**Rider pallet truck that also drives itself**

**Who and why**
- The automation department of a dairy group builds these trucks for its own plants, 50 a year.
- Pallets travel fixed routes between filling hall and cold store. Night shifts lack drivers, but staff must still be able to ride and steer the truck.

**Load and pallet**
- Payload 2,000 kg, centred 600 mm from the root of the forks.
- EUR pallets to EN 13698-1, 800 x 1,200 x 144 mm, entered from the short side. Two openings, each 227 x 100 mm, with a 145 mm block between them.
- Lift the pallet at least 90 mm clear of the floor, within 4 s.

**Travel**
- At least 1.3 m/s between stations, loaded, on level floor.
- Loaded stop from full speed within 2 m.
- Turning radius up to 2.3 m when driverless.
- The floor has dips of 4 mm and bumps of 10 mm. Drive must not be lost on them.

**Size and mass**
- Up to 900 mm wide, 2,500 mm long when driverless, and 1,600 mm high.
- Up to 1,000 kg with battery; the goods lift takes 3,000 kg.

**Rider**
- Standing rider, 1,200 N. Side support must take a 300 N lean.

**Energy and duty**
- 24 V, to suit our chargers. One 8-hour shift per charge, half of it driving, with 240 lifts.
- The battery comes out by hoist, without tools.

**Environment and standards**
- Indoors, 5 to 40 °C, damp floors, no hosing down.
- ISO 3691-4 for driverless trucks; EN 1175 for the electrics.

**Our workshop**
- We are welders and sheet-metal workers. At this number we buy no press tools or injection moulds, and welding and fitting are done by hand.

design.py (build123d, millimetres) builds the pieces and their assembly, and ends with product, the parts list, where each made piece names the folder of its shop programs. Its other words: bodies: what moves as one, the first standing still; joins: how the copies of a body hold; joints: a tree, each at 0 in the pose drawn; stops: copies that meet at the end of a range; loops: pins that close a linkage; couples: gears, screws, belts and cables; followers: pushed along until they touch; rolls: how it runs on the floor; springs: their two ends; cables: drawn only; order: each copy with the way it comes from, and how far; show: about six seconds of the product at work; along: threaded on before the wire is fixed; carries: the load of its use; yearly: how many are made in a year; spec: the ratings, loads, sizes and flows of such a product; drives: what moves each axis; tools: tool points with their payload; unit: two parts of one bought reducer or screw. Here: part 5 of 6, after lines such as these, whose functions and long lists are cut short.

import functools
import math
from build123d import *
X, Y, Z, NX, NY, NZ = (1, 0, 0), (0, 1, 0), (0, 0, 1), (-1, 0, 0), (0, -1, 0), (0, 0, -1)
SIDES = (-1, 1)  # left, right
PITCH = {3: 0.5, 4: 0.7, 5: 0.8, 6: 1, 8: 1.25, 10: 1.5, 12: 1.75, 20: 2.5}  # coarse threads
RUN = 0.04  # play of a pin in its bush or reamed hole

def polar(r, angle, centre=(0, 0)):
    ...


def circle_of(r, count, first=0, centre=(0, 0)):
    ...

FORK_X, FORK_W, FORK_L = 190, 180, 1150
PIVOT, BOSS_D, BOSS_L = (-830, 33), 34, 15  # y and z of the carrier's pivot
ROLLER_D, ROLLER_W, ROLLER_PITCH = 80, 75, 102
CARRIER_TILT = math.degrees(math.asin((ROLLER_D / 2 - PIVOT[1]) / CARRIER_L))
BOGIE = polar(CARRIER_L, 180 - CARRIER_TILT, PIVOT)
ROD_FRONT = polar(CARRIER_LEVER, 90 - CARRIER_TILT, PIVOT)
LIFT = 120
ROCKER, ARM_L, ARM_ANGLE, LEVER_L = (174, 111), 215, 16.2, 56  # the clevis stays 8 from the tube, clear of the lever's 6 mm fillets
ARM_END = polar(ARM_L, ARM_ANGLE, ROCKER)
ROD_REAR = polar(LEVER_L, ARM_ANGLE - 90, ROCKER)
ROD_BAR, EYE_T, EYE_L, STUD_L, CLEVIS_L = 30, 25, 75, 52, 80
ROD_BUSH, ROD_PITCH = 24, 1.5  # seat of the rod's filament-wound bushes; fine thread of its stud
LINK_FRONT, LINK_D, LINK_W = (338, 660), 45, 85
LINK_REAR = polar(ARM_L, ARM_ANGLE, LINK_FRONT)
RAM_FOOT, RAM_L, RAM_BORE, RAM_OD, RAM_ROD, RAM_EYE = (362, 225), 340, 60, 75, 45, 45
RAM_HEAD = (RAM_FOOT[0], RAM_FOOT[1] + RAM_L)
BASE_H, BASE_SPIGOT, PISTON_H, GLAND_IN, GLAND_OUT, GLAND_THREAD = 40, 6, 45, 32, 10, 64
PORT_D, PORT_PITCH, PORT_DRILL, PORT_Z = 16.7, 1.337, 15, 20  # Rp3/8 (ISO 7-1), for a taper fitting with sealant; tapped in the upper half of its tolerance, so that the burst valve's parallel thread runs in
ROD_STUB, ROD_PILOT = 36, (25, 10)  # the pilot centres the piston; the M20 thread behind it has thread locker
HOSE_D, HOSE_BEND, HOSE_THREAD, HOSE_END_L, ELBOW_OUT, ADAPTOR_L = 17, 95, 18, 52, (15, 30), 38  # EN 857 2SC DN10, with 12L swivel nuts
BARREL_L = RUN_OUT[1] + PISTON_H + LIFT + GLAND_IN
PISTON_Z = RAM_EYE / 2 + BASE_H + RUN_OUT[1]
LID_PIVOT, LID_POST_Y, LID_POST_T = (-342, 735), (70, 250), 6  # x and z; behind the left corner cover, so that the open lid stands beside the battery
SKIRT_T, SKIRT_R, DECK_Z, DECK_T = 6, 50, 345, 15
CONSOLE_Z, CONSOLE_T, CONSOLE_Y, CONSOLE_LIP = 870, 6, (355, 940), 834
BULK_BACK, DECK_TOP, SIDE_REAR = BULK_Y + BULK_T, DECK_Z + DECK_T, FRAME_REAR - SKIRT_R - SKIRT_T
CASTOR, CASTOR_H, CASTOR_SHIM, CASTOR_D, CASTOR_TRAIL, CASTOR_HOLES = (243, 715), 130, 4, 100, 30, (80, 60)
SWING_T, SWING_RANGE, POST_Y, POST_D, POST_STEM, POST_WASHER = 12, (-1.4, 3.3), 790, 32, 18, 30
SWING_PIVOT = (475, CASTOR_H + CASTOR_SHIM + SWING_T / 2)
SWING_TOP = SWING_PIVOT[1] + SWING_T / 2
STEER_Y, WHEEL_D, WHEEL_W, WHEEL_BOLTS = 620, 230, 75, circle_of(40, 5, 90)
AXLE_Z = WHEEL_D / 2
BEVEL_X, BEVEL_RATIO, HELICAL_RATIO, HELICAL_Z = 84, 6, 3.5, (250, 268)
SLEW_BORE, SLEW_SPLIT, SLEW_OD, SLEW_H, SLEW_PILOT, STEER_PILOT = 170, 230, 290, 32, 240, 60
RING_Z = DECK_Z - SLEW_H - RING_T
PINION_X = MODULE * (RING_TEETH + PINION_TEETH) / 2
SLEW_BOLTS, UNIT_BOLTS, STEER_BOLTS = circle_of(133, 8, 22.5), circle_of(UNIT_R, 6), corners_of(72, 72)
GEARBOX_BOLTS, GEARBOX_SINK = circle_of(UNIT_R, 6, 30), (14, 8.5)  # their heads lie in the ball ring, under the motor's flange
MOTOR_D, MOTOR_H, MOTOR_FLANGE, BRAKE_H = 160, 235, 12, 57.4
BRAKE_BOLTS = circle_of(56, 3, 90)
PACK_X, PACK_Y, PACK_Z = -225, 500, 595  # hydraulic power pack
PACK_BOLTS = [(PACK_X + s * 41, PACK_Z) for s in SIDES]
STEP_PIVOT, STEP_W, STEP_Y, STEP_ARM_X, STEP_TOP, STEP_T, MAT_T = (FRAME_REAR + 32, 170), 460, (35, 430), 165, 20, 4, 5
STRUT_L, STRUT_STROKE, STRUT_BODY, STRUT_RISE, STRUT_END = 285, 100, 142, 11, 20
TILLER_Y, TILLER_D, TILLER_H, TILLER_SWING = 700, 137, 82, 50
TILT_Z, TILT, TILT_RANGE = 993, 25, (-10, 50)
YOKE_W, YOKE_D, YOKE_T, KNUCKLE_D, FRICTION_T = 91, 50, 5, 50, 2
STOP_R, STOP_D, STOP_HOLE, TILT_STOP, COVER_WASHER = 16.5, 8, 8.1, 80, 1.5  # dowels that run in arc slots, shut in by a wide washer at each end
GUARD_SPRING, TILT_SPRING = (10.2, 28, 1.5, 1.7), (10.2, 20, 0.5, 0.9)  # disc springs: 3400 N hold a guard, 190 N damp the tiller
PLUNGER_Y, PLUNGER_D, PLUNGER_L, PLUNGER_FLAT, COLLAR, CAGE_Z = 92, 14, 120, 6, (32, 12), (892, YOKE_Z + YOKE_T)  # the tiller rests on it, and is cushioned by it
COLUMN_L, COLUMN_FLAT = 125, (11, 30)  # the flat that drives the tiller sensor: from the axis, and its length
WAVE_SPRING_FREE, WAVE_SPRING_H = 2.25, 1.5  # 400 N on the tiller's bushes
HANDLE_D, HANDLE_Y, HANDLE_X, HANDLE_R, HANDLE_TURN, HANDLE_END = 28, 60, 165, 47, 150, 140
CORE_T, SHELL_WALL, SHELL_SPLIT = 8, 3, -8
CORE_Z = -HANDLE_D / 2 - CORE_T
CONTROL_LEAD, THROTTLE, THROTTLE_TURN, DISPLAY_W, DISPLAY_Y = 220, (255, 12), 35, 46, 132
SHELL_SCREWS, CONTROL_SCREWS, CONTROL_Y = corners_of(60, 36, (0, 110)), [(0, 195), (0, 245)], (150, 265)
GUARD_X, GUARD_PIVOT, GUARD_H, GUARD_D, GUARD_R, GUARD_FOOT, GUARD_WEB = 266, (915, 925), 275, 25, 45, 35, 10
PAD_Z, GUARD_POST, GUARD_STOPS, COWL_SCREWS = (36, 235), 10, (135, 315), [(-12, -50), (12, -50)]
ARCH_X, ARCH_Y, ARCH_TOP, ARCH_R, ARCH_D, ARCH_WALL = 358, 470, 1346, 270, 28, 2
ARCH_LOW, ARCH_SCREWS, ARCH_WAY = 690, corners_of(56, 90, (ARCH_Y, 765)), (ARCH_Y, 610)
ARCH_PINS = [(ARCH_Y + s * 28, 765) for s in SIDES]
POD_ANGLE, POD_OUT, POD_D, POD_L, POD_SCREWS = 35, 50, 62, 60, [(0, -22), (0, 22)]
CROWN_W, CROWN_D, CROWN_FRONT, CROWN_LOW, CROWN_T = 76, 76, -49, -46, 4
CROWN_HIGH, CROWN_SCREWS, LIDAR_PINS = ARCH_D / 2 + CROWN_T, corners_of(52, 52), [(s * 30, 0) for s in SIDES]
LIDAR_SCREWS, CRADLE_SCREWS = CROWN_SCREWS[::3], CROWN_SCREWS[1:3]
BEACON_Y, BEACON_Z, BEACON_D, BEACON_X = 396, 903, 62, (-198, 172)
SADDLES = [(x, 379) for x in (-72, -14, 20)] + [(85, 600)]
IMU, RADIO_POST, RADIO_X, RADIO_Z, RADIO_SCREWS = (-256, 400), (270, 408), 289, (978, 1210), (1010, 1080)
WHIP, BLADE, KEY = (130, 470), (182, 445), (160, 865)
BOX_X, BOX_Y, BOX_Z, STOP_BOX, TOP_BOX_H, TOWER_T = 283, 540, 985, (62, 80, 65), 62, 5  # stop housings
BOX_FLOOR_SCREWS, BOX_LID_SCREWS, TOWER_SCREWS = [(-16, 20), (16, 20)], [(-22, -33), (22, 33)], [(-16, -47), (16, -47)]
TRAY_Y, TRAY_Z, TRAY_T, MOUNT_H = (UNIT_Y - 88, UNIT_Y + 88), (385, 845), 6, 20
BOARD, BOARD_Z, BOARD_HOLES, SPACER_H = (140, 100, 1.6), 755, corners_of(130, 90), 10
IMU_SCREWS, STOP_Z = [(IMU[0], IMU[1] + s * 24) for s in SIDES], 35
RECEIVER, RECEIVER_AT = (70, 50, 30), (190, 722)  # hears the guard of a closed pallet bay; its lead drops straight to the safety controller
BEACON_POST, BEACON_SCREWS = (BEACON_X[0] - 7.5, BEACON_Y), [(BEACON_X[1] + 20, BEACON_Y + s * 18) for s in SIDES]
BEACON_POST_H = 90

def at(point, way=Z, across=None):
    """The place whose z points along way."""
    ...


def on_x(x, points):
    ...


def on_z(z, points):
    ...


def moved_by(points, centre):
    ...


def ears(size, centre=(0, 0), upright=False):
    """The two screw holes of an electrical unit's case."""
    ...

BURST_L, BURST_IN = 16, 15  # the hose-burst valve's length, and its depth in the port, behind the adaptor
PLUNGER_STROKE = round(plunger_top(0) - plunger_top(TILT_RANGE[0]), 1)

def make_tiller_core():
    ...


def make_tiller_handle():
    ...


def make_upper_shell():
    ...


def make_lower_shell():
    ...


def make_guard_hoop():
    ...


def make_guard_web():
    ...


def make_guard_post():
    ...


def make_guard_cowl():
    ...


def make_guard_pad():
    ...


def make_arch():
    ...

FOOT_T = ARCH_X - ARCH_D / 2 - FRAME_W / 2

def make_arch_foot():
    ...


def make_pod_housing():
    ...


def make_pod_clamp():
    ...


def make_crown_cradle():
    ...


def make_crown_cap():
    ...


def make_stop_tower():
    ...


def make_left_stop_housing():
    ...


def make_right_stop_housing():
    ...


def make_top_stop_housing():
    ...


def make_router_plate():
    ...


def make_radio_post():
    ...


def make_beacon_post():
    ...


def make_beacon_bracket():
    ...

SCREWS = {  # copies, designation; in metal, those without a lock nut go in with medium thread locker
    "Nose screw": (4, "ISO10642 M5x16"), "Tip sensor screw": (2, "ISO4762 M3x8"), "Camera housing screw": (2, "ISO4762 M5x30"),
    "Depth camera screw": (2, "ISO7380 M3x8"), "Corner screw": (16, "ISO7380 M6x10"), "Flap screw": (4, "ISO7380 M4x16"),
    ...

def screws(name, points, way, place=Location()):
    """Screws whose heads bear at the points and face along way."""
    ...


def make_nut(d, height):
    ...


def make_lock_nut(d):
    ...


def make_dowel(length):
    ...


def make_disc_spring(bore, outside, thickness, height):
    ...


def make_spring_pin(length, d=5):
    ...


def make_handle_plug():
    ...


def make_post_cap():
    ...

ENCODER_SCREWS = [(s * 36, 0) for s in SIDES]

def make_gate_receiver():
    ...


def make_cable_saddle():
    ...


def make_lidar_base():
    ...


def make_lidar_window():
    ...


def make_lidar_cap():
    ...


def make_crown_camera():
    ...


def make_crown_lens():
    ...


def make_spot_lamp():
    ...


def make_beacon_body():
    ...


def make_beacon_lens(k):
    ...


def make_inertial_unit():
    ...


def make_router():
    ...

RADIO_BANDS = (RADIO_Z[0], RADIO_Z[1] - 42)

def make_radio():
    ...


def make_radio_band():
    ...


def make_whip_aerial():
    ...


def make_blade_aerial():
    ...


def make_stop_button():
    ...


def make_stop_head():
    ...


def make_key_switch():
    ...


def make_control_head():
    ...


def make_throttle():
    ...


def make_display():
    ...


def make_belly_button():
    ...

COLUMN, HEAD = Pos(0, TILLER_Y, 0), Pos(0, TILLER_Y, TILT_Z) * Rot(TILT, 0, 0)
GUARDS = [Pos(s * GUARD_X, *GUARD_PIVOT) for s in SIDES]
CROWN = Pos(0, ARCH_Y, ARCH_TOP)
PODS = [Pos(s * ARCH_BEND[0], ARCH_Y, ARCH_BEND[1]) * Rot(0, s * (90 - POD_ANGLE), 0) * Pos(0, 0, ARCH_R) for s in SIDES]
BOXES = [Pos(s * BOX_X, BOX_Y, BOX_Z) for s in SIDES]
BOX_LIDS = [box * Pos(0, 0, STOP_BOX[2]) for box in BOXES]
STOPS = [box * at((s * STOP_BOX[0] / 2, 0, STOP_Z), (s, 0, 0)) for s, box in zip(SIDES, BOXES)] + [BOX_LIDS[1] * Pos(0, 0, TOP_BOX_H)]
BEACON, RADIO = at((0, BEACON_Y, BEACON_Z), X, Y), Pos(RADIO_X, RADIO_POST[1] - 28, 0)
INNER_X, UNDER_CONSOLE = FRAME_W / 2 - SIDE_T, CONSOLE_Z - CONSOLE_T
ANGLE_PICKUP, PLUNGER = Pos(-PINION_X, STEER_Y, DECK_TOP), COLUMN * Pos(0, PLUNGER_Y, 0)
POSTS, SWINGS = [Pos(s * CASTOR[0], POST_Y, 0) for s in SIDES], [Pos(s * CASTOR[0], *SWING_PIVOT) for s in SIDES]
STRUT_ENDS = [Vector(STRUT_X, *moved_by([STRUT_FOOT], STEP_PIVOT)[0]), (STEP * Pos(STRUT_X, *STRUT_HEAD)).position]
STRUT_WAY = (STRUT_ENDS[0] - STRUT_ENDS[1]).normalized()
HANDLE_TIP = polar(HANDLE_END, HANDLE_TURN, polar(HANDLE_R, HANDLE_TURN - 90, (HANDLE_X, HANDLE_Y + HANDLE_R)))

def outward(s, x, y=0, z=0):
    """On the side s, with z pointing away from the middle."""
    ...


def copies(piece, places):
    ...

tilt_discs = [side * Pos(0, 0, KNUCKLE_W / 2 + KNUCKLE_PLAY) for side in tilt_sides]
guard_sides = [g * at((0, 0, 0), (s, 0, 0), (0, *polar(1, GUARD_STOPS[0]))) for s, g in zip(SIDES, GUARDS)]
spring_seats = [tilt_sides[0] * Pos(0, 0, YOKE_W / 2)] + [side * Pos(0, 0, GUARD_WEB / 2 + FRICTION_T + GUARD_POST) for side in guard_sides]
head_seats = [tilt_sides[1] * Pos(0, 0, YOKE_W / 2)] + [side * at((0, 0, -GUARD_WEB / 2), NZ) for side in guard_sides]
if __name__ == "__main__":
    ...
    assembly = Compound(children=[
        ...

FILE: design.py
        *copies(make_disc_spring(*TILT_SPRING), [disc * p for disc in tilt_discs for p in (Pos(0, 0, -2 * TILT_SPRING[3]), Rot(180, 0, 0))]),  # Tilt spring
        *copies(make_disc_spring(*GUARD_SPRING), [seat * Pos(0, 0, COVER_WASHER) for seat in spring_seats[1:]]),  # Disc spring
        *copies(make_lock_nut(10), [seat * Pos(0, 0, COVER_WASHER + spring) for seat, spring in zip(spring_seats, (0, GUARD_SPRING[3], GUARD_SPRING[3]))]),  # Pivot nut
        HEAD * make_tiller_core(),  # Tiller core-1
        HEAD * make_tiller_handle(),  # Tiller handle-1
        *copies(make_handle_plug(), [HEAD * Rot(0, 90 - s * 90, 0) * at((*HANDLE_TIP, 0), (*polar(1, HANDLE_TURN), 0)) for s in SIDES]),  # Handle plug
        HEAD * make_upper_shell(),  # Upper shell-1
        HEAD * make_lower_shell(),  # Lower shell-1
        *screws("Shell screw", on_z(CORE_Z - 4, SHELL_SCREWS), NZ, HEAD),  # Shell screw
        HEAD * make_control_head(),  # Control head-1
        HEAD * Pos(0, *THROTTLE) * make_throttle(),  # Throttle-1
        HEAD * make_display(),  # Display-1
        HEAD * make_belly_button(),  # Belly button-1
        *screws("Control head screw", on_z(CORE_Z, CONTROL_SCREWS), NZ, HEAD),  # Control head screw
        # side guards
        *copies(make_guard_post(), [g * Rot(0, 0, 90 - s * 90) * Pos(GUARD_WEB / 2 + FRICTION_T, 0, 0) for s, g in zip(SIDES, GUARDS)]),  # Guard post
        *copies(make_guard_cowl(), GUARDS),  # Guard cowl
        *[s for g in GUARDS for s in screws("Cowl screw", on_z(UNDER_CONSOLE - GUARD_PIVOT[1], COWL_SCREWS), NZ, g)],  # Cowl screw
        *copies(make_guard_web(), GUARDS),  # Guard web
        *copies(make_guard_hoop(), [g * Rot(0, 0, 90) for g in GUARDS]),  # Guard hoop
        *copies(make_guard_pad(), GUARDS),  # Guard pad
        *copies(make_dowel(20), [side * Pos(*p, 1 - GUARD_WEB / 2) for side in guard_sides for p in circle_of(STOP_R, 2)]),  # Guard dowel
        *[screw for seat in head_seats[1:] for screw in screws("Guard bolt", [(0, 0, COVER_WASHER)], Z, seat)],  # Guard bolt
        # arch
        Pos(0, ARCH_Y, 0) * make_arch(),  # Arch-1
        *copies(make_arch_foot(), [Pos(s * (ARCH_X - ARCH_D / 2 - FOOT_T / 2), 0, 0) for s in SIDES]),  # Arch foot
        *[screw for s in SIDES for screw in screws("Arch screw", on_x(s * (ARCH_X - ARCH_D / 2), ARCH_SCREWS), (s, 0, 0))],  # Arch screw
        *copies(make_spring_pin(16, 8), [outward(s, ARCH_X - ARCH_D / 2, *p) for s in SIDES for p in ARCH_PINS]),  # Arch pin
        CROWN * make_crown_cradle(),  # Crown cradle-1
        CROWN * Pos(0, 0, ARCH_D / 2) * make_crown_cap(),  # Crown cap-1
        CROWN * Pos(0, 0, CROWN_HIGH) * make_lidar_base(),  # Lidar base-1
        CROWN * Pos(0, 0, CROWN_HIGH) * make_lidar_window(),  # Lidar window-1
        CROWN * Pos(0, 0, CROWN_HIGH) * make_lidar_cap(),  # Lidar cap-1
        *screws("Lidar screw", on_z(ARCH_D / 2, LIDAR_SCREWS), NZ, CROWN),  # Lidar screw
        *screws("Cradle screw", on_z(CROWN_LOW, CRADLE_SCREWS), NZ, CROWN),  # Cradle screw
        CROWN * at((0, CROWN_FRONT, 0), NY, X) * make_crown_camera(),  # Crown camera-1
        CROWN * at((0, CROWN_FRONT, 0), NY, X) * make_crown_lens(),  # Crown lens-1
        *screws("Crown camera screw", [(s * 12, -CROWN_D / 2 - 0.3, 6) for s in SIDES], Y, CROWN),  # Crown camera screw
        *copies(make_pod_housing(), PODS),  # Pod housing
        *copies(make_pod_clamp(), PODS),  # Pod clamp
        *copies(make_spot_lamp(), [pod * at((0, 5 - POD_L / 2, POD_OUT), Y, X) for pod in PODS]),  # Spot lamp
        *[s for pod in PODS for s in screws("Lamp screw", [(0, -POD_L / 2, POD_OUT)], NY, pod)],  # Lamp screw
        *[s for pod in PODS for s in screws("Pod screw", on_z(-7, POD_SCREWS), NZ, pod)],  # Pod screw
        # on the console
        *copies(make_stop_tower(), [Pos(s * BOX_X, BOX_Y, CONSOLE_Z) for s in SIDES]),  # Stop tower
        *screws("Tower screw", on_z(CONSOLE_Z + TOWER_T, [p for s in SIDES for p in moved_by(TOWER_SCREWS, (s * BOX_X, BOX_Y))]), Z),  # Tower screw
        BOXES[0] * make_left_stop_housing(),  # Left stop housing-1
        BOXES[1] * make_right_stop_housing(),  # Right stop housing-1
        *[s for box in BOXES for s in screws("Stop housing screw", on_z(4, BOX_FLOOR_SCREWS), Z, box)],  # Stop housing screw
        BOX_LIDS[0] * make_router_plate(),  # Router plate-1
        BOX_LIDS[0] * Pos(0, 0, 3) * make_router(),  # Router-1
        *screws("Router screw", [(s * 15, -10, 0) for s in SIDES], NZ, BOX_LIDS[0]),  # Router screw
        BOX_LIDS[1] * make_top_stop_housing(),  # Top stop housing-1
        *[s for lid in BOX_LIDS for s in screws("Housing lid screw", on_z(3, BOX_LID_SCREWS), Z, lid)],  # Housing lid screw
        *copies(make_stop_button(), STOPS),  # Stop button
        *copies(make_stop_head(), STOPS),  # Stop head
        Pos(*KEY, CONSOLE_Z) * make_key_switch(),  # Key switch-1
        *copies(make_nut(22, 6), [stop * Pos(0, 0, -10) for stop in STOPS] + [Pos(*KEY, UNDER_CONSOLE - 6)]),  # Panel nut
        Pos(*RADIO_POST, CONSOLE_Z) * make_radio_post(),  # Radio post-1
        Pos(*BEACON_POST, CONSOLE_Z) * make_beacon_post(),  # Beacon post-1
        Pos(*BEACON_POST, CONSOLE_Z + BEACON_POST_H) * make_post_cap(),  # Post cap-1
        *screws("Post screw", on_z(UNDER_CONSOLE, [RADIO_POST, BEACON_POST]), NZ),  # Post screw
        RADIO * make_radio(),  # Radio-1
        *copies(make_radio_band(), [RADIO * Pos(0, 0, z) for z in RADIO_BANDS]),  # Radio band
        *screws("Radio screw", [(RADIO_POST[0] + 8, RADIO_POST[1] + 10, z) for z in RADIO_SCREWS], Y),  # Radio screw
        BEACON * make_beacon_body(),  # Beacon body-1
        BEACON * make_beacon_lens(0),  # Red lens-1
        BEACON * make_beacon_lens(1),  # Amber lens-1
        BEACON * make_beacon_lens(2),  # Green lens-1
        Pos(BEACON_X[1], BEACON_Y, CONSOLE_Z) * make_beacon_bracket(),  # Beacon bracket-1
        *screws("Beacon end screw", [(0, 0, BEACON_X[0] - 15)], NZ, BEACON),  # Beacon end screw
        *screws("Beacon base screw", [(s * 18, 0, BEACON_X[1] + 3) for s in SIDES], Z, BEACON),  # Beacon base screw
        *screws("Beacon bracket screw", on_z(CONSOLE_Z + 3, BEACON_SCREWS), Z),  # Beacon bracket screw
        *copies(make_cable_saddle(), [Pos(*p, UNDER_CONSOLE) for p in SADDLES]),  # Cable saddle
        *screws("Saddle screw", on_z(CONSOLE_Z, SADDLES), Z),  # Saddle screw
        Pos(*IMU, CONSOLE_Z) * make_inertial_unit(),  # Inertial unit-1
        *screws("Inertial unit screw", on_z(CONSOLE_Z + 3, IMU_SCREWS), Z),  # Inertial unit screw
        Pos(*RECEIVER_AT, CONSOLE_Z) * make_gate_receiver(),  # Gate receiver-1
        *screws("Receiver screw", on_z(CONSOLE_Z + 3, ears(RECEIVER, RECEIVER_AT)), Z),  # Receiver screw
        Pos(*WHIP, CONSOLE_Z) * make_whip_aerial(),  # Whip aerial-1
        Pos(*BLADE, CONSOLE_Z) * make_blade_aerial(),  # Blade aerial-1
    ])


# ---------------------------------------------------------------- pieces

PLATE, MILD, SHEET, PIN_STEEL, ALUMINIUM = "structural steel S355", "mild steel S235", "steel DC01", "steel C45", "aluminium 6061-T6"
BLACK, ORANGE, PALE, BRIGHT, ZINC = "#17181a paint", "#e0641a paint", "#c9cac4 paint", "steel", "zinc steel"
NYLON, CHARCOAL, GREY, RUBBER, AMBER = "#1b1c1e plastic", "#26282b plastic", "#6f7379 plastic", "black rubber", "#7d6a5c plastic"

MADE = {}  # name: copies, material, finish
for material, finish, pieces in [
    (PLATE, BLACK, {
        "Fork": 2, "Fork stiffener": 4, "Pivot boss": 4, "Tip plate": 1, "Front plate": 1, "Rear plate": 1, "Box side": 2, "Battery floor": 1, "Heel plate": 2, "Fork rib": 4, "Fork web": 2, "Cross beam": 1,
        "Channel cheek": 2, "Lid post": 2, "Bogie plate": 4, "Rod eye": 2, "Rod bar": 2, "Rocker tube": 1, "Rocker arm": 2, "Rod lever": 2, "Link tube": 4, "Link web": 1,
        "Cylinder base": 1, "Cylinder barrel": 1, "Ram eye": 2, "Bulkhead": 1, "Skirt": 1, "Deck": 1, "Left side frame": 1, "Right side frame": 1, "Console": 1,
        "Arm lug": 4, "Ram lug": 2, "Link lug": 2, "Platform lug": 4, "Castor plate": 2, "Platform pan": 1, "Platform arm": 2, "Tiller shaft": 1, "Tiller yoke": 1, "Tiller knuckle": 1,
        "Guard post": 2, "Guard web": 2, "Stop tower": 2, "Pallet stop": 2, "Skirt rib": 2, "Castor lug": 4, "Strut lug": 1, "Scanner bracket": 4, "Plunger cage": 1}),
    ("alloy steel 42CrMo4", BLACK, {"Rod stud": 2}),
    ("phosphor bronze", "bronze", {"Friction disc": 4}),
    (PLATE, ZINC, {"Castor post": 2, "Roller spacer": 4, "Plunger collar": 1}),
    ("stainless steel 303", "stainless steel", {"Return plunger": 1}),
    ("spring steel", BLACK, {"Castor spring": 2}),
    ("spring steel", ZINC, {"Return spring": 1}),
    ("acetal (POM)", NYLON, {"Rod guide": 4}),
    (MILD, BLACK, {
        "Conduit": 2, "Tip bracket": 2, "Left corner cover": 1, "Right corner cover": 1, "Left corner foot": 1, "Right corner foot": 1, "Wheel door": 1, "Crown cap": 1, "Tiller core": 1,
        "Tiller handle": 1, "Guard hoop": 2, "Arch": 1, "Arch foot": 2, "Router plate": 1, "Beacon bracket": 1, "Castor shim": 2, "Linkage guard": 2, "Computer tray": 1}),
    (SHEET, ORANGE, {"Left side cover": 1, "Right side cover": 1}),
    ("cast steel", BLACK, {"Fork nose": 2, "Wheel carrier": 2}),
    (PIN_STEEL, BRIGHT, {"Pivot pin": 2, "Rod pin": 2, "Bogie pin": 4, "Roller axle": 4, "Clevis pin": 2, "Ram pin": 6, "Arm pin": 4, "Ring gear": 1, "Steering pinion": 1}),
    ("hardened shaft steel", BRIGHT, {"Rocker shaft": 1}),
    (PLATE, "chrome", {"Piston rod": 1}),
    ("cast iron", BRIGHT, {"Piston": 1, "Cylinder gland": 1}),
    (ALUMINIUM, BLACK, {"Tiller base": 1, "Beacon post": 1}),
    (ALUMINIUM, PALE, {"Radio post": 1}),
    (ALUMINIUM, "aluminium", {"Power panel": 1}),
    ("ABS", CHARCOAL, {"Lid": 1, "Front trim": 1, "Rear cover": 1}),
    ("PA12", NYLON, {
        "Camera housing": 1, "Plug cover": 1, "Lid lug": 1, "Lower shell": 1, "Crown cradle": 1, "Pod housing": 2, "Pod clamp": 2, "Guard cowl": 2,
        "Left stop housing": 1, "Right stop housing": 1, "Top stop housing": 1}),
    ("PA12", GREY, {"Upper shell": 1}),
    ("rubber", RUBBER, {"Toe flap": 2, "Platform mat": 1}),
    ("foam", RUBBER, {"Guard pad": 2}),
    ("FR4", "green", {"Interface board": 1}),
]:
    MADE.update({name: (count, material, finish) for name, count in pieces.items()})

STANDARD = {  # copies, designation
    **SCREWS,
    "Trim washer": (2, "ISO7089 M6"), "Lid nut": (2, "ISO7040 M6"), "Pivot nut": (3, "ISO7040 M10"),
    "Rod nut": (2, "ISO4035 M20x1.5"), "Switch nut": (4, "ISO4035 M12x1"), "Tilt switch nut": (1, "ISO4035 M8x1"), "Nose nut": (4, "ISO7040 M5"), "Flap nut": (4, "ISO10511 M4"), "Magnet nut": (2, "ISO4035 M6"),
    "Roller bearing inner ring": (8, "BEARING 6204"), "Roller bearing outer ring": (8, "BEARING 6204"),
}

BOUGHT = {}  # name: copies, designation, finish, grams

for designation, pieces in {
    "flanged composite bush 25 x 28 x 16.5, flange 35": {"Pivot bush": (4, BRIGHT, 21)},
    "flanged composite bush 25 x 28 x 21.5, flange 35": {"Link bush": (8, BRIGHT, 25), "Tiller bush": (2, BRIGHT, 25)},
    "flanged composite bush 20 x 23 x 11.5, flange 30": {"Bogie bush": (4, BRIGHT, 13)},
    "flanged composite bush 30 x 34 x 26, flange 42": {"Rocker bush": (2, BRIGHT, 48)},
    "filament-wound bush 20 x 24 x 25, 140 MPa oscillating": {"Eye bush": (2, CHARCOAL, 6.5)},
    "filament-wound bush 20 x 24 x 20, 140 MPa oscillating": {"Lever bush": (2, CHARCOAL, 5.2)},
    "wrapped composite bush 25 x 28 x 20": {"Arm bush": (4, BRIGHT, 19)},
    "slotted spring pin ISO 8752 5 x 40, heavy duty, 17.54 kN": {"Pivot spring pin": (2, BRIGHT, 4), "Bogie spring pin": (4, BRIGHT, 4), "Axle spring pin": (8, BRIGHT, 4)},
    "slotted spring pin ISO 8752 5 x 28, heavy duty, 17.54 kN": {"Rod spring pin": (2, BRIGHT, 3), "Collar spring pin": (1, BRIGHT, 3)},
    "slotted spring pin ISO 8752 8 x 16, heavy duty, 42.76 kN": {"Arch pin": (4, "blackened steel", 4)},
    "shaft circlip DIN 471 25 x 1.2, groove 23.9 x 1.3": {"Circlip": (1, "blackened steel", 1.8)},
    "shaft circlip DIN 471 20 x 1.2, groove 19 x 1.3": {"Small circlip": (2, "blackened steel", 1.3)},
    "shim ring DIN 988 20 x 28 x 0.5": {"Roller shim": (8, BRIGHT, 1.2)},
    "shim ring DIN 988 25 x 35 x 1": {"Tiller shim": (2, BRIGHT, 3.7)},
    "hardened dowel pin 8 m6 x 24, steel, ISO 8734": {"Swing dowel": (1, BRIGHT, 9.5)},
    "hardened dowel pin 8 m6 x 20, steel, ISO 8734": {"Guard dowel": (4, BRIGHT, 7.9)},
    "hardened dowel pin 8 m6 x 70, steel, ISO 8734": {"Unit dowel": (1, BRIGHT, 27)},
    "hardened dowel pin 8 m6 x 90, steel, ISO 8734": {"Tilt dowel": (1, BRIGHT, 35)},
    "disc spring 28 x 10.2 x 1.5, free height 2.2, 3400 N": {"Disc spring": (2, "blackened steel", 6.3)},
    "disc spring DIN 2093 C 20 x 10.2 x 0.5, free height 1.15, 254 N": {"Tilt spring": (4, "blackened steel", 0.9)},
    "disc spring DIN 2093 A 12.5 x 6.2 x 0.7, free height 1, 660 N": {"Lid spring": (4, "blackened steel", 0.5)},
    "gas spring 8/18, stroke 100, length 285, 400 N, ball sockets": {"Gas spring tube": (1, BLACK, 101), "Gas spring rod": (1, "chrome", 68), "Ball stud": (2, ZINC, 9.2)},
    f"wave spring 25 x 35 x 0.8, free height {WAVE_SPRING_FREE}, 400 N": {"Wave spring": (1, BRIGHT, 2.9)},
    "ferrite pot magnet 40 x 8 with M6 stud, 125 N": {"Magnet": (2, ZINC, 58)},
    "large or penny washer M10, 40 x 1.5, zinc steel": {"Pivot washer": (6, ZINC, 14)},
    "large washer ISO7093 M4, 12 x 1, zinc steel": {"Flap washer": (4, ZINC, 0.8)},
    "large washer ISO7093 M12, 37 x 3, zinc steel": {"Shaft washer": (2, ZINC, 22)},
    "large washer ISO7093 M10, 30 x 2.5, zinc steel": {"Drop stop washer": (2, ZINC, 12)},
    "large washer ISO7093 M8, 24 x 2, zinc steel": {"Pinion washer": (1, ZINC, 6)},
    "large washer ISO7093 M6, 18 x 1.6, zinc steel": {"Rear cover washer": (6, ZINC, 3), "Lid washer": (2, ZINC, 3), "Lid bolt washer": (2, ZINC, 3)},
    "rubber grommet for an 8 mm hole, 4 long": {"Lamp grommet": (2, RUBBER, 0.3)},
    "rubber grommet for a 14 mm hole, 6 long": {"Small grommet": (12, RUBBER, 1)},
    "rubber grommet for a 20 mm hole, 10 long": {"Grommet": (5, RUBBER, 1)},
    "rubber grommet for a 30 mm hole, 15 long": {"Large grommet": (5, RUBBER, 3)},
    "rubber grommet for a 50 mm hole, 10 long": {"Battery grommet": (1, RUBBER, 4)},
    "rubber end bush for a 28 x 2 tube": {"Arch grommet": (2, RUBBER, 3)},
    "rubber end plug for a 28 x 2 tube": {"Handle plug": (2, RUBBER, 7)},
    "push-on cap for a 30 x 15 bar, PVC": {"Post cap": (1, "#c8201a plastic", 3)},
    "finger guard for an 80 mm fan": {"Fan guard": (1, ZINC, 18)},
    "parallel key DIN 6885 A 6 x 6 x 20": {"Pinion key": (1, BRIGHT, 5)},
    "clevis DIN 71752 G20x40, M20 x 1.5": {"Clevis": (2, ZINC, 570)},
    "load roller 80 x 75, polyurethane on steel": {"Roller core": (4, BRIGHT, 770), "Roller tyre": (4, AMBER, 200)},
    "drive wheel 230 x 75, polyurethane on iron": {"Drive wheel rim": (1, BLACK, 4400), "Drive tyre": (1, AMBER, 1500)},
    "swivel castor, top plate 100 x 84, 100 x 40 polyurethane, 350 kg": {"Castor top": (2, ZINC, 490), "Castor fork": (2, ZINC, 460), "Castor wheel": (2, AMBER, 800)},
    "helical and bevel wheel gearbox 21:1, 400 N m, oil filled": {
        "Gearbox case": (1, BLACK, 20700), "Gearbox cover": (1, BLACK, 1500), "Wheel shaft": (1, BRIGHT, 2000), "Crown wheel": (1, BRIGHT, 1800), "Bevel shaft": (1, BRIGHT, 2100), "Input pinion": (1, BRIGHT, 170),
        "Wheel bearing": (1, BRIGHT, 270), "Cover bearing": (1, BRIGHT, 230), "Pinion bearing": (2, BRIGHT, 120), "Wheel seal": (1, RUBBER, 30)},
    "four-point ball slewing ring 170 x 290 x 32, sealed, with a centring spigot, both rings tapped": {"Slewing inner ring": (1, BRIGHT, 4850), "Slewing outer ring": (1, BRIGHT, 5250)},
    "three-phase traction motor 24 V 2.2 kW, 2625 rpm, 8 N m": {"Motor housing": (1, "aluminium", 5800), "Motor stator": (1, "copper", 10500), "Motor rotor": (1, BRIGHT, 6800), "Motor bearing": (2, BRIGHT, 130)},
    "spring-applied brake 16 N m, 24 V, bore 20, 128 x 57.4, flange": {"Brake body": (1, ZINC, 3000), "Brake plate": (1, BRIGHT, 620), "Brake disc": (1, CHARCOAL, 250)},
    "safety encoder 58 mm, hollow shaft 10, 24 V": {"Encoder": (1, "aluminium", 280)},
    "absolute safety encoder 58 mm, 24 V, PL d, with a measuring pinion m3 z20": {"Steering encoder": (1, "aluminium", 450), "Encoder pinion": (1, BRIGHT, 420)},
    "steering servo 24 V 400 W with 50:1 planetary gearbox and absolute encoder": {"Steering motor": (1, BLACK, 6200), "Steering output": (1, BRIGHT, 320)},
    "hydraulic power pack 24 V 2.2 kW, 7 l/min, relief valve set to 12 MPa, with a check valve, a normally closed lowering valve, a pressure-compensated 7 l/min lowering regulator and a pressure switch": {
        "Valve block": (1, "aluminium", 4200), "Pump motor": (1, BLACK, 8800), "Oil tank": (1, "#e4e0d0 plastic", 1900)},
    "hydraulic piston seal 50 x 60 x 7, polyurethane u-cup, 400 bar": {"Piston seal": (1, "#2d6fb3 plastic", 6)},
    "rod wiper 45 x 55 x 7/10, steel cased": {"Wiper": (1, RUBBER, 15)},
    "hydraulic elbow R3/8 taper to 12L, 250 bar": {"Elbow": (1, ZINC, 140)},
    "long hydraulic adaptor R3/8 taper to 12L, 250 bar": {"Hose adaptor": (1, ZINC, 75)},
    "swaged hose end DN10 with a 12L swivel nut, 250 bar": {"Hose end": (2, ZINC, 90)},
    "hose-burst valve to screw into a 3/8 port, 16 long, shutting at 10 l/min, 250 bar": {"Burst valve": (1, ZINC, 18)},
    "straight grease nipple M6": {"Grease nipple": (3, ZINC, 3)},
    "traction battery 24 V 300 Ah, lead-acid, in a steel tray with plug and 200 A pole fuse": {
        "Battery tray": (1, BLACK, 37000), "Battery cells": (1, CHARCOAL, 212500), "Battery plug": (1, GREY, 500), "Battery fuse": (1, NYLON, 120)},
    "traction controller 24 V 250 A, with precharge and safe torque off": {"Traction controller": (1, CHARCOAL, 2000)},
    "steering controller 24 V 50 A, with precharge and safe torque off": {"Steering controller": (1, "aluminium", 700)},
    "contactor 24 V 200 A, with a mirror contact": {"Contactor": (2, NYLON, 550)},
    "fuse holder with 160 A and 125 A fuses": {"Fuse holder": (1, NYLON, 220)},
    "fuse holder with 40 A and 20 A fuses": {"Branch fuse holder": (1, NYLON, 90)},
    "converter 24 V to 12 V 150 W, with remote switch, low-voltage cut-off and fused 24 V outlets": {"Converter": (1, "aluminium", 420)},
    "safety controller 24 V, two channels, six safe outputs of 2 A, PL d": {"Safety controller": (1, "#e3c016 plastic", 900)},
    "fanless computer 12 V 40 W, with CAN and RS-485": {"Computer": (1, "aluminium", 1600)},
    "network switch 12 V, five powered ports": {"Network switch": (1, CHARCOAL, 300)},
    "fan 80 x 25, 24 V 2 W": {"Fan": (1, NYLON, 85)},
    "horn 24 V 1.5 A": {"Horn": (1, BLACK, 260)},
    "inductive proximity switch M12 x 1, 24 V, range 4 mm": {"Proximity switch": (2, ZINC, 25)},
    "inductive safety switch M12 x 1, 24 V, flush, range 4 mm, two outputs, PL d": {"Safety switch": (2, ZINC, 25)},
    "inductive safety switch M8 x 1, 24 V, flush, range 2 mm, two outputs, PL d": {"Tilt switch": (1, ZINC, 14)},
    "rubber buffer mount 20 x 20 M6, stud and tapped hole": {"Rubber mount": (4, RUBBER, 16)},
    "brass board spacer M3 x 10, stud and tapped hole": {"Board spacer": (4, "brass", 2)},
    "cable saddle with an M5 brass insert": {"Cable saddle": (4, NYLON, 4)},
    "nylon P-clip for a 28 mm loom, M6": {"Cable clip": (8, NYLON, 4)},
    "nylon P-clip for a 4 mm cable, M6": {"Lead clip": (4, NYLON, 1.2)},
    "safety laser scanner 24 V 4 W, 275 degrees": {"Scanner body": (2, "#e3c016 plastic", 450), "Scanner hood": (2, NYLON, 220)},
    "3D lidar, 16 channels, 12 V 8 W": {"Lidar base": (1, "#d3d5d4 paint", 350), "Lidar window": (1, "#10151c plastic", 330), "Lidar cap": (1, "#d3d5d4 paint", 150)},
    "camera with ring light, 12 V 3 W": {"Crown camera": (1, "#ecece6 plastic", 45), "Crown lens": (1, "#10151c plastic", 10)},
    "depth camera 90 x 25 x 25, USB": {"Depth camera": (1, "aluminium", 70), "Depth camera glass": (1, "#10151c plastic", 3)},
    "photoelectric sensor 24 V": {"Tip sensor": (1, NYLON, 20)},
    "LED spot lamp 24 V 6 W": {"Spot lamp": (2, NYLON, 180)},
    "signal tower 24 V 5 W, three tiers": {"Beacon body": (1, NYLON, 420), "Red lens": (1, "#d3261b plastic", 45), "Amber lens": (1, "#ee8a14 plastic", 55), "Green lens": (1, "#11894f plastic", 55)},
    "inertial measurement unit, USB": {"Inertial unit": (1, "#1c9db3 plastic", 60)},
    "safety-rated radio receiver 24 V, PL d, built-in aerial, two safe outputs that open when the signal fails": {"Gate receiver": (1, "#e3c016 plastic", 150)},
    "mobile router 12 V 6 W": {"Router": (1, NYLON, 380)},
    "wireless access client 12 V 7 W": {"Radio": (1, "#d9dad4 plastic", 320), "Radio band": (2, CHARCOAL, 4)},
    "whip aerial, M12 stud": {"Whip aerial": (1, NYLON, 30)},
    "blade aerial, M12 stud": {"Blade aerial": (1, NYLON, 45)},
    "latching emergency stop button for a 22 mm hole, 30 mm head, two break contacts": {"Stop button": (3, "#e3c016 plastic", 45), "Stop head": (3, "#c8201a plastic", 12)},
    "key switch for a 22 mm hole: off, manual, automatic, with a power contact and two mode contacts": {"Key switch": (1, NYLON, 70)},
    "panel nut M22 x 1.5": {"Panel nut": (4, NYLON, 3)},
    "safety angle sensor 24 V, two independent channels, PL d, hollow shaft 25 with a flat": {"Tiller sensor": (1, NYLON, 60), "Tiller sensor rotor": (1, NYLON, 25)},
    "tiller control head 24 V, CAN, with self-centring throttle, keys, display and belly button": {
        "Control head": (1, "#a4a7ab plastic", 520), "Throttle": (1, CHARCOAL, 45), "Display": (1, "#10151c plastic", 20), "Belly button": (1, "#c8201a plastic", 30)},
}.items():
    BOUGHT.update({name: (count, designation, finish, grams) for name, (count, finish, grams) in pieces.items()})

MATERIALS = {"Piston seal": "TPU", "Wiper": "rubber NBR", "Wheel seal": "rubber NBR", "Roller tyre": "TPU", "Drive tyre": "TPU", "Handle plug": "rubber", "Post cap": "PVC", "Cable clip": "PA6", "Lead clip": "PA6"}
MATERIALS.update(dict.fromkeys(("Circlip", "Small circlip", "Disc spring", "Tilt spring", "Lid spring", "Wave spring"), "spring steel"))
MATERIALS.update(dict.fromkeys(("Swing dowel", "Tilt dowel", "Guard dowel", "Unit dowel"), "hardened steel, 60 HRC"))
MATERIALS.update({name: "rubber EPDM" for name in BOUGHT if name.lower().endswith("grommet")})


def threads(points, d, way, length, male=False, pitch=None):
    return [{"male": male, "d": d, "pitch": pitch or PITCH[d], "from": list(p), "to": list(Vector(p) + Vector(way) * length)} for p in points]


ORIGIN = [(0, 0, 0)]
THREADS = {
    "Piston": threads([(0, 0, PISTON_H - ROD_PILOT[1] - 1)], 20, NZ, ROD_STUB - ROD_PILOT[1] + 3),
    "Piston rod": threads([(0, 0, -ROD_PILOT[1] - 5)], 20, NZ, ROD_STUB - ROD_PILOT[1] - 5, True),
    "Cylinder barrel": threads([(0, 0, BARREL_L)], GLAND_THREAD, NZ, 20, pitch=2),
    "Cylinder gland": threads([(0, 0, -4.15)], GLAND_THREAD, NZ, 15.85, True, 2),
    "Clevis": threads([(0, -CLEVIS_L, 0)], 20, Y, CLEVIS_L - 40, pitch=ROD_PITCH),
    "Elbow": threads(ORIGIN, PORT_D, NZ, 12, True, PORT_PITCH) + threads([(11, 0, ELBOW_OUT[1])], HOSE_THREAD, X, ELBOW_OUT[0] - 1, True, 1.5),
    "Hose adaptor": threads(ORIGIN, PORT_D, NZ, 12, True, PORT_PITCH) + threads([(0, 0, ADAPTOR_L - 4)], HOSE_THREAD, Z, 14, True, 1.5),
    "Burst valve": threads(ORIGIN, PORT_D, NZ, BURST_L, True, PORT_PITCH),
    "Hose end": threads(ORIGIN, HOSE_THREAD, Z, 10, pitch=1.5),
    "Ball stud": threads(ORIGIN, 6, NZ, 12.5, True),
    "Grease nipple": threads(ORIGIN, 6, NZ, 5.5, True),
    "Gearbox case": threads(on_z(RING_Z, GEARBOX_BOLTS), 8, NZ, 19),
    "Slewing inner ring": threads(on_z(SLEW_H, UNIT_BOLTS), 8, NZ, 22),
    "Wheel shaft": threads(on_x(-15, moved_by(WHEEL_BOLTS, (0, AXLE_Z))), 12, X, 14),
    "Slewing outer ring": threads(on_z(SLEW_H, SLEW_BOLTS), 10, NZ, SLEW_H - 2),
    "Motor housing": threads(on_z(MOTOR_H, BRAKE_BOLTS), 6, NZ, 16),
    "Brake body": threads(on_z(BRAKE_H, ENCODER_SCREWS), 4, NZ, 10),
    "Steering output": threads([(0, 0, 0.3)], 8, Z, 17.7),
    "Valve block": threads([(x - PACK_X, BULK_BACK - PACK_Y, 0) for x, _ in PACK_BOLTS], 10, Y, 20) + threads([(0, BULK_BACK - PACK_Y, 0)], PORT_D, Y, 14, pitch=PORT_PITCH),
    "Proximity switch": threads(ORIGIN, 12, Z, 40, True, 1),
    "Safety switch": threads(ORIGIN, 12, Z, 40, True, 1),
    "Tilt switch": threads(ORIGIN, 8, Z, 40, True, 1),
    "Magnet": threads(ORIGIN, 6, NZ, 14, True),
    "Tiller sensor rotor": threads([(0, 18, 5)], 4, NY, 18 - COLUMN_FLAT[0] - RUN),
    "Rubber mount": threads(ORIGIN, 6, NZ, 6, True) + threads([(0, 0, MOUNT_H)], 6, NZ, 7),
    "Board spacer": threads(ORIGIN, 3, NZ, 6, True) + threads([(0, 0, SPACER_H)], 3, NZ, 7),
    "Cable saddle": threads(ORIGIN, 5, NZ, 8),
    "Scanner body": threads([(s * 25, 0, 0) for s in SIDES], 5, Z, 9),
    "Lidar base": threads(on_z(0, CROWN_SCREWS), 5, Z, 10),
    "Crown camera": threads([(s * 12, 6, 0) for s in SIDES], 3, Z, 7),
    "Spot lamp": threads(ORIGIN, 5, Z, 10),
    "Tip sensor": threads([(s * 9, 0, 0) for s in SIDES], 3, NY, 7),
    "Depth camera": threads([(s * 22.5, 0, -12.5) for s in SIDES], 3, Z, 7),
    "Beacon body": threads([(0, 0, BEACON_X[0])], 5, Z, 12) + threads([(s * 18, 0, BEACON_X[1]) for s in SIDES], 4, NZ, 10),
    "Router": threads([(s * 15, -10, 0) for s in SIDES], 4, Z, 10),
    "Radio": threads([(RADIO_POST[0] + 8 - RADIO_X, 18, z) for z in RADIO_SCREWS], 5, NY, 13),
    "Whip aerial": threads(ORIGIN, 12, NZ, 12, True, 1),
    "Blade aerial": threads(ORIGIN, 12, NZ, 12, True, 1),
    "Stop button": threads(ORIGIN, 22, NZ, 14, True, 1.5),
    "Key switch": threads(ORIGIN, 22, NZ, 16, True, 1.5),
    "Panel nut": threads(ORIGIN, 22, Z, 6, pitch=1.5),
    "Control head": threads(on_z(CORE_Z + CORE_T, CONTROL_SCREWS), 5, Z, 11),
}

PIECES = {name: {"folder": name.lower().replace(" ", "_"), "material": material, "finish": finish} for name, (_, material, finish) in MADE.items()}
PIECES.update({name: {"bought": designation} for name, (_, designation) in STANDARD.items()})
PIECES.update({name: {"bought": designation, "finish": finish, "grams": grams} for name, (_, designation, finish, grams) in BOUGHT.items()})
for key, table in (("threads", THREADS), ("material", MATERIALS)):
    for name, value in table.items():
        PIECES[name][key] = value
PIECES["Wave spring"]["flexible"] = True
for name in ("Corner screw", "Flap screw", "Trim screw", "Trim washer", "Lamp screw", "Arch screw", "Guide screw"):
    PIECES[name]["finish"] = "blackened steel"


def every(names, share=0, of=1):
    """The copies of the pieces named, or one of their equal shares (left, right); a single copy stands for itself."""
    found = []
    for name in names.split(", "):
        count = name in PIECES and {**MADE, **STANDARD, **BOUGHT}[name][0]
        found += [f"{name}-{k + 1}" for k in range(share * count // of, (share + 1) * count // of)] if count else [name]
    return found


def joined(kind, names, others):
    """Joins each copy to the copy of each other piece that stands by it."""
    pairs = [(every(name), every(other)) for name in names.split(", ") for other in others.split(", ")]
    return [[a[k * len(a) // count], b[k * len(b) // count], kind] for a, b in pairs for count in [max(len(a), len(b))] for k in range(count)]


# ---------------------------------------------------------------- bodies, joins and joints

HANDS = ("left", "right")
ROLLER_NAMES = [f"{hand} {end} roller" for hand in HANDS for end in ("front", "rear")]
GEARBOX = "Gearbox case, Gearbox cover, Wheel bearing, Cover bearing, Pinion bearing, Wheel seal"
BATTERY_BOX = "Front plate, Rear plate, Box side, Battery floor, Heel plate, Fork rib, Fork web, Cross beam, Channel cheek, Lid post"
BODIES = {
    "drive frame": every("Bulkhead"),
    "load frame": every(
        f"Fork, Fork stiffener, Fork nose, Pivot boss, Conduit, Tip plate, Pallet stop, {BATTERY_BOX}, Pivot bush, Rod guide, Guide screw, Tip bracket, Nose screw, Nose nut, Lip screw, "
        "Tip sensor, Tip sensor screw, Camera housing, Depth camera, Depth camera glass, Depth camera screw, Camera housing screw, Battery tray, Battery cells, Battery plug, Battery fuse, "
        "Left corner cover, Right corner cover, Left corner foot, Right corner foot, Corner screw, Toe flap, Flap screw, Flap washer, Flap nut, Front trim, Trim washer, Trim screw, "
        "Lid washer, Lid bolt washer, Lid bolt, Lid spring, Lid nut, Rocker shaft, Shaft washer, Shaft bolt, Ram pin-2, Ram pin-3, Keeper screw-2, Keeper screw-3, Large grommet-5, Lead clip") + every("Clip screw", 2, 3),
    "rocker": every("Rocker tube, Rocker arm, Rod lever, Rocker bush, Arm bush-1, Arm bush-2, Lever bush"),
    "upper link": every("Link web") + every("Link tube, Link bush", 0, 2),
    "barrel": every("Ram eye-1, Grease nipple-1, Cylinder base, Cylinder barrel, Cylinder gland, Wiper, Burst valve, Hose adaptor, Hose end-2"),
    "piston rod": every("Ram eye-2, Grease nipple-2, Piston, Piston seal, Piston rod"),
    "steering head": every(
        f"{GEARBOX}, Ring gear, Slewing inner ring, Unit dowel, Gearbox screw, Motor housing, Motor stator, Motor bearing, Unit screw, Brake body, Brake plate, Brake screw, Encoder, Encoder screw"),
    "drive wheel": every("Wheel shaft, Crown wheel, Drive wheel rim, Drive tyre, Wheel bolt"),
    "bevel shaft": every("Bevel shaft"),
    "rotor": every("Motor rotor, Input pinion, Brake disc"),
    "pinion": every("Steering output, Pinion key, Steering pinion, Pinion washer, Pinion screw"),
    "encoder pinion": every("Encoder pinion"),
    "platform": every("Platform pan, Platform arm, Arm bush-3, Arm bush-4, Platform mat, Strut lug, Ball stud-2"),
    "gas spring tube": every("Gas spring tube"),
    "gas spring rod": every("Gas spring rod"),
    "tiller column": every(
        "Tiller shaft, Tiller shim, Wave spring, Circlip, Tiller yoke, Plunger cage, Return spring, Tilt switch, Tilt switch nut, Tiller sensor rotor, Rotor set screw, Tilt bolt, Pivot washer-1, Pivot washer-4, Pivot nut-1"),
    "plunger": every("Return plunger, Plunger collar, Collar spring pin"),
    "tiller head": every(
        "Tiller knuckle, Grease nipple-3, Tilt dowel, Tilt spring, Friction disc-1, Friction disc-2, Tiller core, Tiller handle, Handle plug, Upper shell, Lower shell, Shell screw, Control head, Display, Belly button, Control head screw, Small grommet-10"),
    "throttle": every("Throttle"),
    "lid": every("Lid, Lid lug, Plug cover, Plug cover screw"),
}
for k, hand in enumerate(HANDS):
    BODIES[f"{hand} rod"] = every("Rod eye, Eye bush, Rod bar, Rod stud, Rod nut, Clevis, Clevis pin, Small circlip", k, 2)
    BODIES[f"{hand} carrier"] = every("Wheel carrier, Pivot pin, Rod pin, Bogie pin, Pivot spring pin, Rod spring pin, Bogie spring pin", k, 2)
    BODIES[f"{hand} bogie"] = every("Bogie plate, Bogie bush, Roller axle, Axle spring pin, Roller shim, Roller spacer, Roller bearing inner ring", k, 2)
    BODIES[f"{hand} castor arm"] = every("Castor plate, Castor shim, Castor top, Castor screw", k, 2) + every("Link tube, Link bush", k + 2, 4)
    BODIES[f"{hand} castor fork"] = every("Castor fork", k, 2)
    BODIES[f"{hand} castor wheel"] = every("Castor wheel", k, 2)
    BODIES[f"{hand} guard"] = every("Guard web, Guard hoop, Guard pad, Guard dowel", k, 2) + every("Friction disc", k + 2, 4)
for k, name in enumerate(ROLLER_NAMES):
    BODIES[name] = every("Roller core, Roller tyre, Roller bearing outer ring", k, 4)

JOINS = [
    # MAG fillet welds
    *joined("weld", "Fork stiffener, Fork nose, Pivot boss, Conduit, Pallet stop, Front plate, Heel plate, Fork rib, Fork web", "Fork"),
    *joined("weld", "Tip plate", "Fork nose-2"),
    *joined("weld", "Box side, Battery floor", "Front plate, Rear plate"),
    *joined("weld", "Box side, Heel plate, Fork rib, Fork web", "Battery floor"),
    *joined("weld", "Fork web", "Heel plate"),
    *[[web, rib, "weld"] for web, rib in zip(every("Fork web"), every("Fork rib-2, Fork rib-3"))],
    *joined("weld", "Heel plate, Fork rib, Pallet stop", "Front plate"),
    *joined("weld", "Heel plate, Cross beam, Channel cheek", "Rear plate"),
    *joined("weld", "Lid post", "Box side-1"),
    *joined("weld", "Channel cheek", "Cross beam"),
    *joined("weld", "Rod eye, Rod stud", "Rod bar"),
    *joined("weld", "Rocker arm, Rod lever", "Rocker tube"),  # 6 mm fillets all round both faces: 80 MPa at the rated load
    *[[tube, web, "weld"] for tube, web in zip(every("Link tube"), every("Link web, Link web, Castor plate"))],
    *joined("weld", "Ram eye-1, Cylinder barrel", "Cylinder base"),
    *joined("weld", "Ram eye-2", "Piston rod"),
    *joined("weld", "Skirt, Deck, Left side frame, Right side frame, Console, Arm lug, Ram lug, Link lug, Castor lug", "Bulkhead"),
    *joined("weld", "Deck, Platform lug, Skirt rib, Scanner bracket", "Skirt"),
    *joined("weld", "Left side frame, Right side frame", "Deck, Console"),
    *joined("weld", "Skirt rib", "Deck"),
    *joined("weld", "Guard post", "Console"),
    *joined("weld", "Platform arm, Strut lug", "Platform pan"),
    *joined("weld", "Tiller shaft, Plunger cage", "Tiller yoke"),
    *joined("weld", "Tiller knuckle, Tiller handle", "Tiller core"),
    *joined("weld", "Guard web", "Guard hoop"),
    *joined("weld", "Arch foot, Crown cap", "Arch"),
    # bushes, bearings and pins
    *joined("press", "Pivot bush", "Pivot boss"),
    *joined("press", "Bogie bush, Axle spring pin", "Bogie plate"),
    *joined("press", "Eye bush", "Rod eye"),
    *joined("press", "Rocker bush", "Rocker tube"),
    *[[bush, arm, "press"] for bush, arm in zip(every("Arm bush"), every("Rocker arm, Platform arm"))],
    *joined("press", "Lever bush", "Rod lever"),
    *joined("press", "Link bush", "Link tube"),
    *joined("press", "Tiller bush", "Tiller base"),
    *joined("press", "Roller bearing outer ring", "Roller core"),
    *joined("press", "Pivot spring pin, Rod spring pin, Bogie spring pin", "Wheel carrier"),
    *joined("press", "Wiper", "Cylinder gland"),
    *joined("press", "Piston seal", "Piston"),  # stretched over the piston into its groove
    *joined("press", "Input pinion", "Motor rotor"),  # over a key
    *joined("press", "Collar spring pin", "Plunger collar"),
    *joined("press", "Arch pin", "Arch foot"),
    *joined("press", "Handle plug", "Tiller handle"),
    *joined("press", "Post cap", "Beacon post"),
    *[[clip, pin, "snap"] for clip, pin in zip(every("Small circlip, Circlip"), every("Clevis pin, Tiller shaft"))],
    *[[grommet, wall, "press"] for grommet, wall in zip(every("Small grommet, Grommet, Large grommet, Battery grommet, Arch grommet, Lamp grommet"), every(", ".join(
        ["Console"] * 5 + ["Skirt"] * 2 + ["Stop tower", "Tiller core", "Arch", "Console"] + ["Bulkhead"] * 3 + ["Console"] * 2
        + ["Deck", "Deck", "Left side frame", "Right side frame", "Rear plate", "Bulkhead"] + ["Arch"] * 4)))],
    *joined("clamp", "Pod housing, Pod clamp", "Arch"),
    *joined("glue", "Swing dowel", "Tiller base"),  # retaining compound
    *joined("glue", "Guard dowel", "Guard web"),  # retaining compound
    *joined("glue", "Unit dowel", "Gearbox case"),  # retaining compound
    *joined("glue", "Lid lug", "Lid"),
    *joined("glue", "Platform mat", "Platform pan"),
    *joined("glue", "Guard pad", "Guard hoop"),
    *joined("rests", "Battery tray", "Battery floor"),
]


def hinge(name, on, moves, point, axis=X, **more):
    return {"name": name, "type": "hinge", "on": on, "moves": moves, "at": list(point), "axis": list(axis), **more}


def slide(*words, **more):
    return {**hinge(*words, **more), "type": "slide"}


STRUT_BALLS = [end + (STRUT_RISE, 0, 0) for end in STRUT_ENDS]
JOINTS = [
    hinge("steering", "drive frame", "steering head", (0, STEER_Y, DECK_Z - SLEW_H / 2), Z, range=[-90, 90]),
    hinge("traction", "steering head", "drive wheel", (0, STEER_Y, AXLE_Z)),
    hinge("bevel shaft", "steering head", "bevel shaft", (BEVEL_X, STEER_Y, 220), Z),
    hinge("rotor", "steering head", "rotor", (0, STEER_Y, DECK_Z + MOTOR_H / 2), Z),
    hinge("pinion", "drive frame", "pinion", (PINION_X, STEER_Y, DECK_TOP), Z),
    hinge("encoder pinion", "drive frame", "encoder pinion", (-PINION_X, STEER_Y, DECK_TOP), Z),
    hinge("cylinder foot", "drive frame", "barrel", (0, *RAM_FOOT)),
    slide("lift", "barrel", "piston rod", (0, RAM_FOOT[0], RAM_FOOT[1] + PISTON_Z + PISTON_H), Z, range=[0, LIFT]),
    hinge("rocker", "drive frame", "rocker", (0, *ARM_END)),
    hinge("heel", "rocker", "load frame", (0, *ROCKER)),
    hinge("upper link", "drive frame", "upper link", (0, *LINK_REAR)),
    hinge("platform", "drive frame", "platform", (0, *STEP_PIVOT), range=[-90, 0], holds_by="hand"),  # the rider keeps it down; the gas spring folds it, and two magnets catch it
    hinge("gas spring head", "platform", "gas spring tube", STRUT_BALLS[1]),
    slide("gas spring", "gas spring tube", "gas spring rod", STRUT_BALLS[1] + STRUT_WAY * STRUT_BODY, STRUT_WAY),
    hinge("tiller swing", "drive frame", "tiller column", (0, TILLER_Y, CONSOLE_Z + TILLER_H / 2), Z, range=[-TILLER_SWING, TILLER_SWING], holds_by=["Tiller shim-1", "Tiller bush-1"]),
    hinge("tiller tilt", "tiller column", "tiller head", (0, TILLER_Y, TILT_Z), range=list(TILT_RANGE), holds_by="hand"),  # let go, it sinks onto the plunger, in the lower brake zone
    slide("plunger", "tiller column", "plunger", (0, TILLER_Y + PLUNGER_Y, CAGE_Z[1]), Z, range=[-PLUNGER_STROKE, 0]),
    hinge("throttle", "tiller head", "throttle", (HEAD * Pos(0, *THROTTLE)).position, range=[-THROTTLE_TURN, THROTTLE_TURN], holds_by="hand"),
    hinge("lid", "load frame", "lid", (LID_PIVOT[0], sum(LID_POST_Y) / 2, LID_PIVOT[1]), NY, range=[0, 90], holds_by=["Lid washer-1", "Lid lug-1"]),  # open, it leans on its stop, past centre
]
LOOPS = [
    {"between": ["piston rod", "load frame"], "at": [0, *RAM_HEAD], "axis": list(X)}, {"between": ["upper link", "load frame"], "at": [0, *LINK_FRONT], "axis": list(X)},
    {"between": ["gas spring rod", "drive frame"], "at": list(STRUT_BALLS[0]), "axis": list(X)},
]
SPRINGS = [("Return spring-1", "tiller column", "plunger", PLUNGER, CAGE_Z[0] + YOKE_T, CAGE_Z[1] - COLLAR[1])]
MEETINGS = [
    ("lift", 0, "Piston-1", "Cylinder base-1"), ("lift", LIFT, "Piston-1", "Cylinder gland-1"), ("plunger", 0, "Plunger collar-1", "Plunger cage-1"),
    ("platform", -90, "Platform arm-1", "Skirt-1"), ("platform", 0, "Platform pan-1", "Magnet-1"), ("lid", 0, "Lid-1", "Front plate-1"), ("lid", 90, "Lid lug-1", "Left corner cover-1"),
    *[("tiller swing", s * TILLER_SWING, "Tiller yoke-1", "Swing dowel-1") for s in SIDES], *[("tiller tilt", angle, "Tilt dowel-1", "Tiller yoke-1") for angle in TILT_RANGE],
]
for k, (s, hand) in enumerate(zip(SIDES, HANDS)):
    x, castor = s * FORK_X, (s * CASTOR[0], CASTOR[1])
    JOINTS += [
        hinge(f"{hand} rod", "rocker", f"{hand} rod", (x, *ROD_REAR)),
        hinge(f"{hand} carrier", "load frame", f"{hand} carrier", (x, *PIVOT)),
        hinge(f"{hand} bogie", f"{hand} carrier", f"{hand} bogie", (x, *BOGIE), range=[-65, 10], after={"lift": LIFT}, holds_by="load"),  # a balance beam that the floor levels
        *[hinge(name, f"{hand} bogie", name, (x, BOGIE[0] + j * ROLLER_PITCH / 2, BOGIE[1])) for j, name in zip(SIDES, ROLLER_NAMES[2 * k:])],
        hinge(f"{hand} castor arm", "drive frame", f"{hand} castor arm", (castor[0], *SWING_PIVOT), range=list(SWING_RANGE), holds_by="load"),  # its spring presses it on the floor, and into a dip as far as its stop
        hinge(f"{hand} castor swivel", f"{hand} castor arm", f"{hand} castor fork", (*castor, CASTOR_H - 17), Z),
        hinge(f"{hand} castor wheel", f"{hand} castor fork", f"{hand} castor wheel", (castor[0], castor[1] - CASTOR_TRAIL, CASTOR_D / 2)),
        hinge(f"{hand} guard", "drive frame", f"{hand} guard", (s * GUARD_X, *GUARD_PIVOT), NX, range=[0, 90], holds_by=[f"Friction disc-{k + 3}", f"Guard post-{k + 1}"]),
    ]
    LOOPS.append({"between": [f"{hand} rod", f"{hand} carrier"], "at": [x, *ROD_FRONT], "axis": list(X)})
    MEETINGS += [(f"{hand} guard", angle, f"Guard dowel-{2 * k + 1}", f"Guard post-{k + 1}") for angle in (0, 90)]
    MEETINGS += [(f"{hand} castor arm", angle, f"Castor plate-{k + 1}", f"{stop}-{k + 1}") for angle, stop in zip(SWING_RANGE, ("Drop stop washer", "Castor post"))]
    SPRINGS.append((f"Castor spring-{k + 1}", f"{hand} castor arm", "drive frame", POSTS[k], SWING_TOP, DECK_Z))


# ---------------------------------------------------------------- order of assembly

def put(names, way=None, travel=0, share=0, of=1):
    step = {"put": [names] if names[0] == "@" else every(names, share, of)}
    return {**step, "from": list(way), "travel": travel} if way else step


def some(name, first, last):
    return ", ".join(every(name)[first - 1:last])


def led(names, *moves, share=0, of=1):
    """A step whose way in turns corners; the moves run from the place outward."""
    return {**put(names, share=share, of=of), "path": [list(move) for move in moves]}


def sideways(names, travel, sign=1):
    """Left and right copies, each from its own side (or, with sign -1, from the middle)."""
    return [put(names, (s * sign, 0, 0), travel, k, 2) for k, s in enumerate(SIDES)]


def pairs(names, travel, count, sign=1):
    """Copies that come in left and right pairs."""
    return [put(names, (SIDES[k % 2] * sign, 0, 0), travel, k, 2 * count) for k in range(2 * count)]


def group(name, *steps):
    return {"group": name, "steps": list(steps)}


def bogie_steps(k):
    """A push rod with its carrier, bogie and rollers, built on the bench."""
    hand, half, tilted = HANDS[k], dict(share=k, of=2), (0, *polar(1, 90 - CARRIER_TILT))
    plates = [group(f"bogie plate {n}", put("Bogie plate", share=n, of=4), put("Bogie bush", (SIDES[n % 2], 0, 0), 20, n, 4)) for n in (2 * k, 2 * k + 1)]
    rollers = [group(ROLLER_NAMES[n], put("Roller core, Roller tyre", share=n, of=4), put("Roller bearing inner ring, Roller bearing outer ring", NX, 25, 2 * n, 8),
                     put("Roller spacer", X, 70, n, 4), put("Roller bearing inner ring, Roller bearing outer ring", X, 25, 2 * n + 1, 8),
                     put("Roller axle", X, 110, n, 4), *[put("Roller shim", (s, 0, 0), 20, 2 * n + j, 8) for j, s in enumerate(SIDES)]) for n in (2 * k, 2 * k + 1)]
    return [
        *plates, *rollers,
        group(f"{hand} bogie", put(f"@bogie plate {2 * k}"), *[put(f"@{ROLLER_NAMES[n]}", X, 30) for n in (2 * k, 2 * k + 1)], put(f"@bogie plate {2 * k + 1}", X, 30), put("Axle spring pin", Z, 50, **half)),
        group(f"{hand} rod", put("Rod bar", **half), put("Rod eye", NY, 20, **half), put("Rod stud", Y, 20, **half), put("Eye bush", X, 35, **half), put("Rod nut", Y, 50, **half), put("Clevis", Y, 50, **half)),
        group(f"{hand} leg", put("Wheel carrier", **half), put(f"@{hand} bogie", NZ, 110), *pairs("Bogie pin", 40, 2)[2 * k:2 * k + 2], put("Bogie spring pin", tilted, 60, **half),
              put(f"@{hand} rod", Z, 70), put("Rod pin", X, 140, **half), put("Rod spring pin", (0, *polar(1, -CARRIER_TILT)), 40, **half)),
    ]
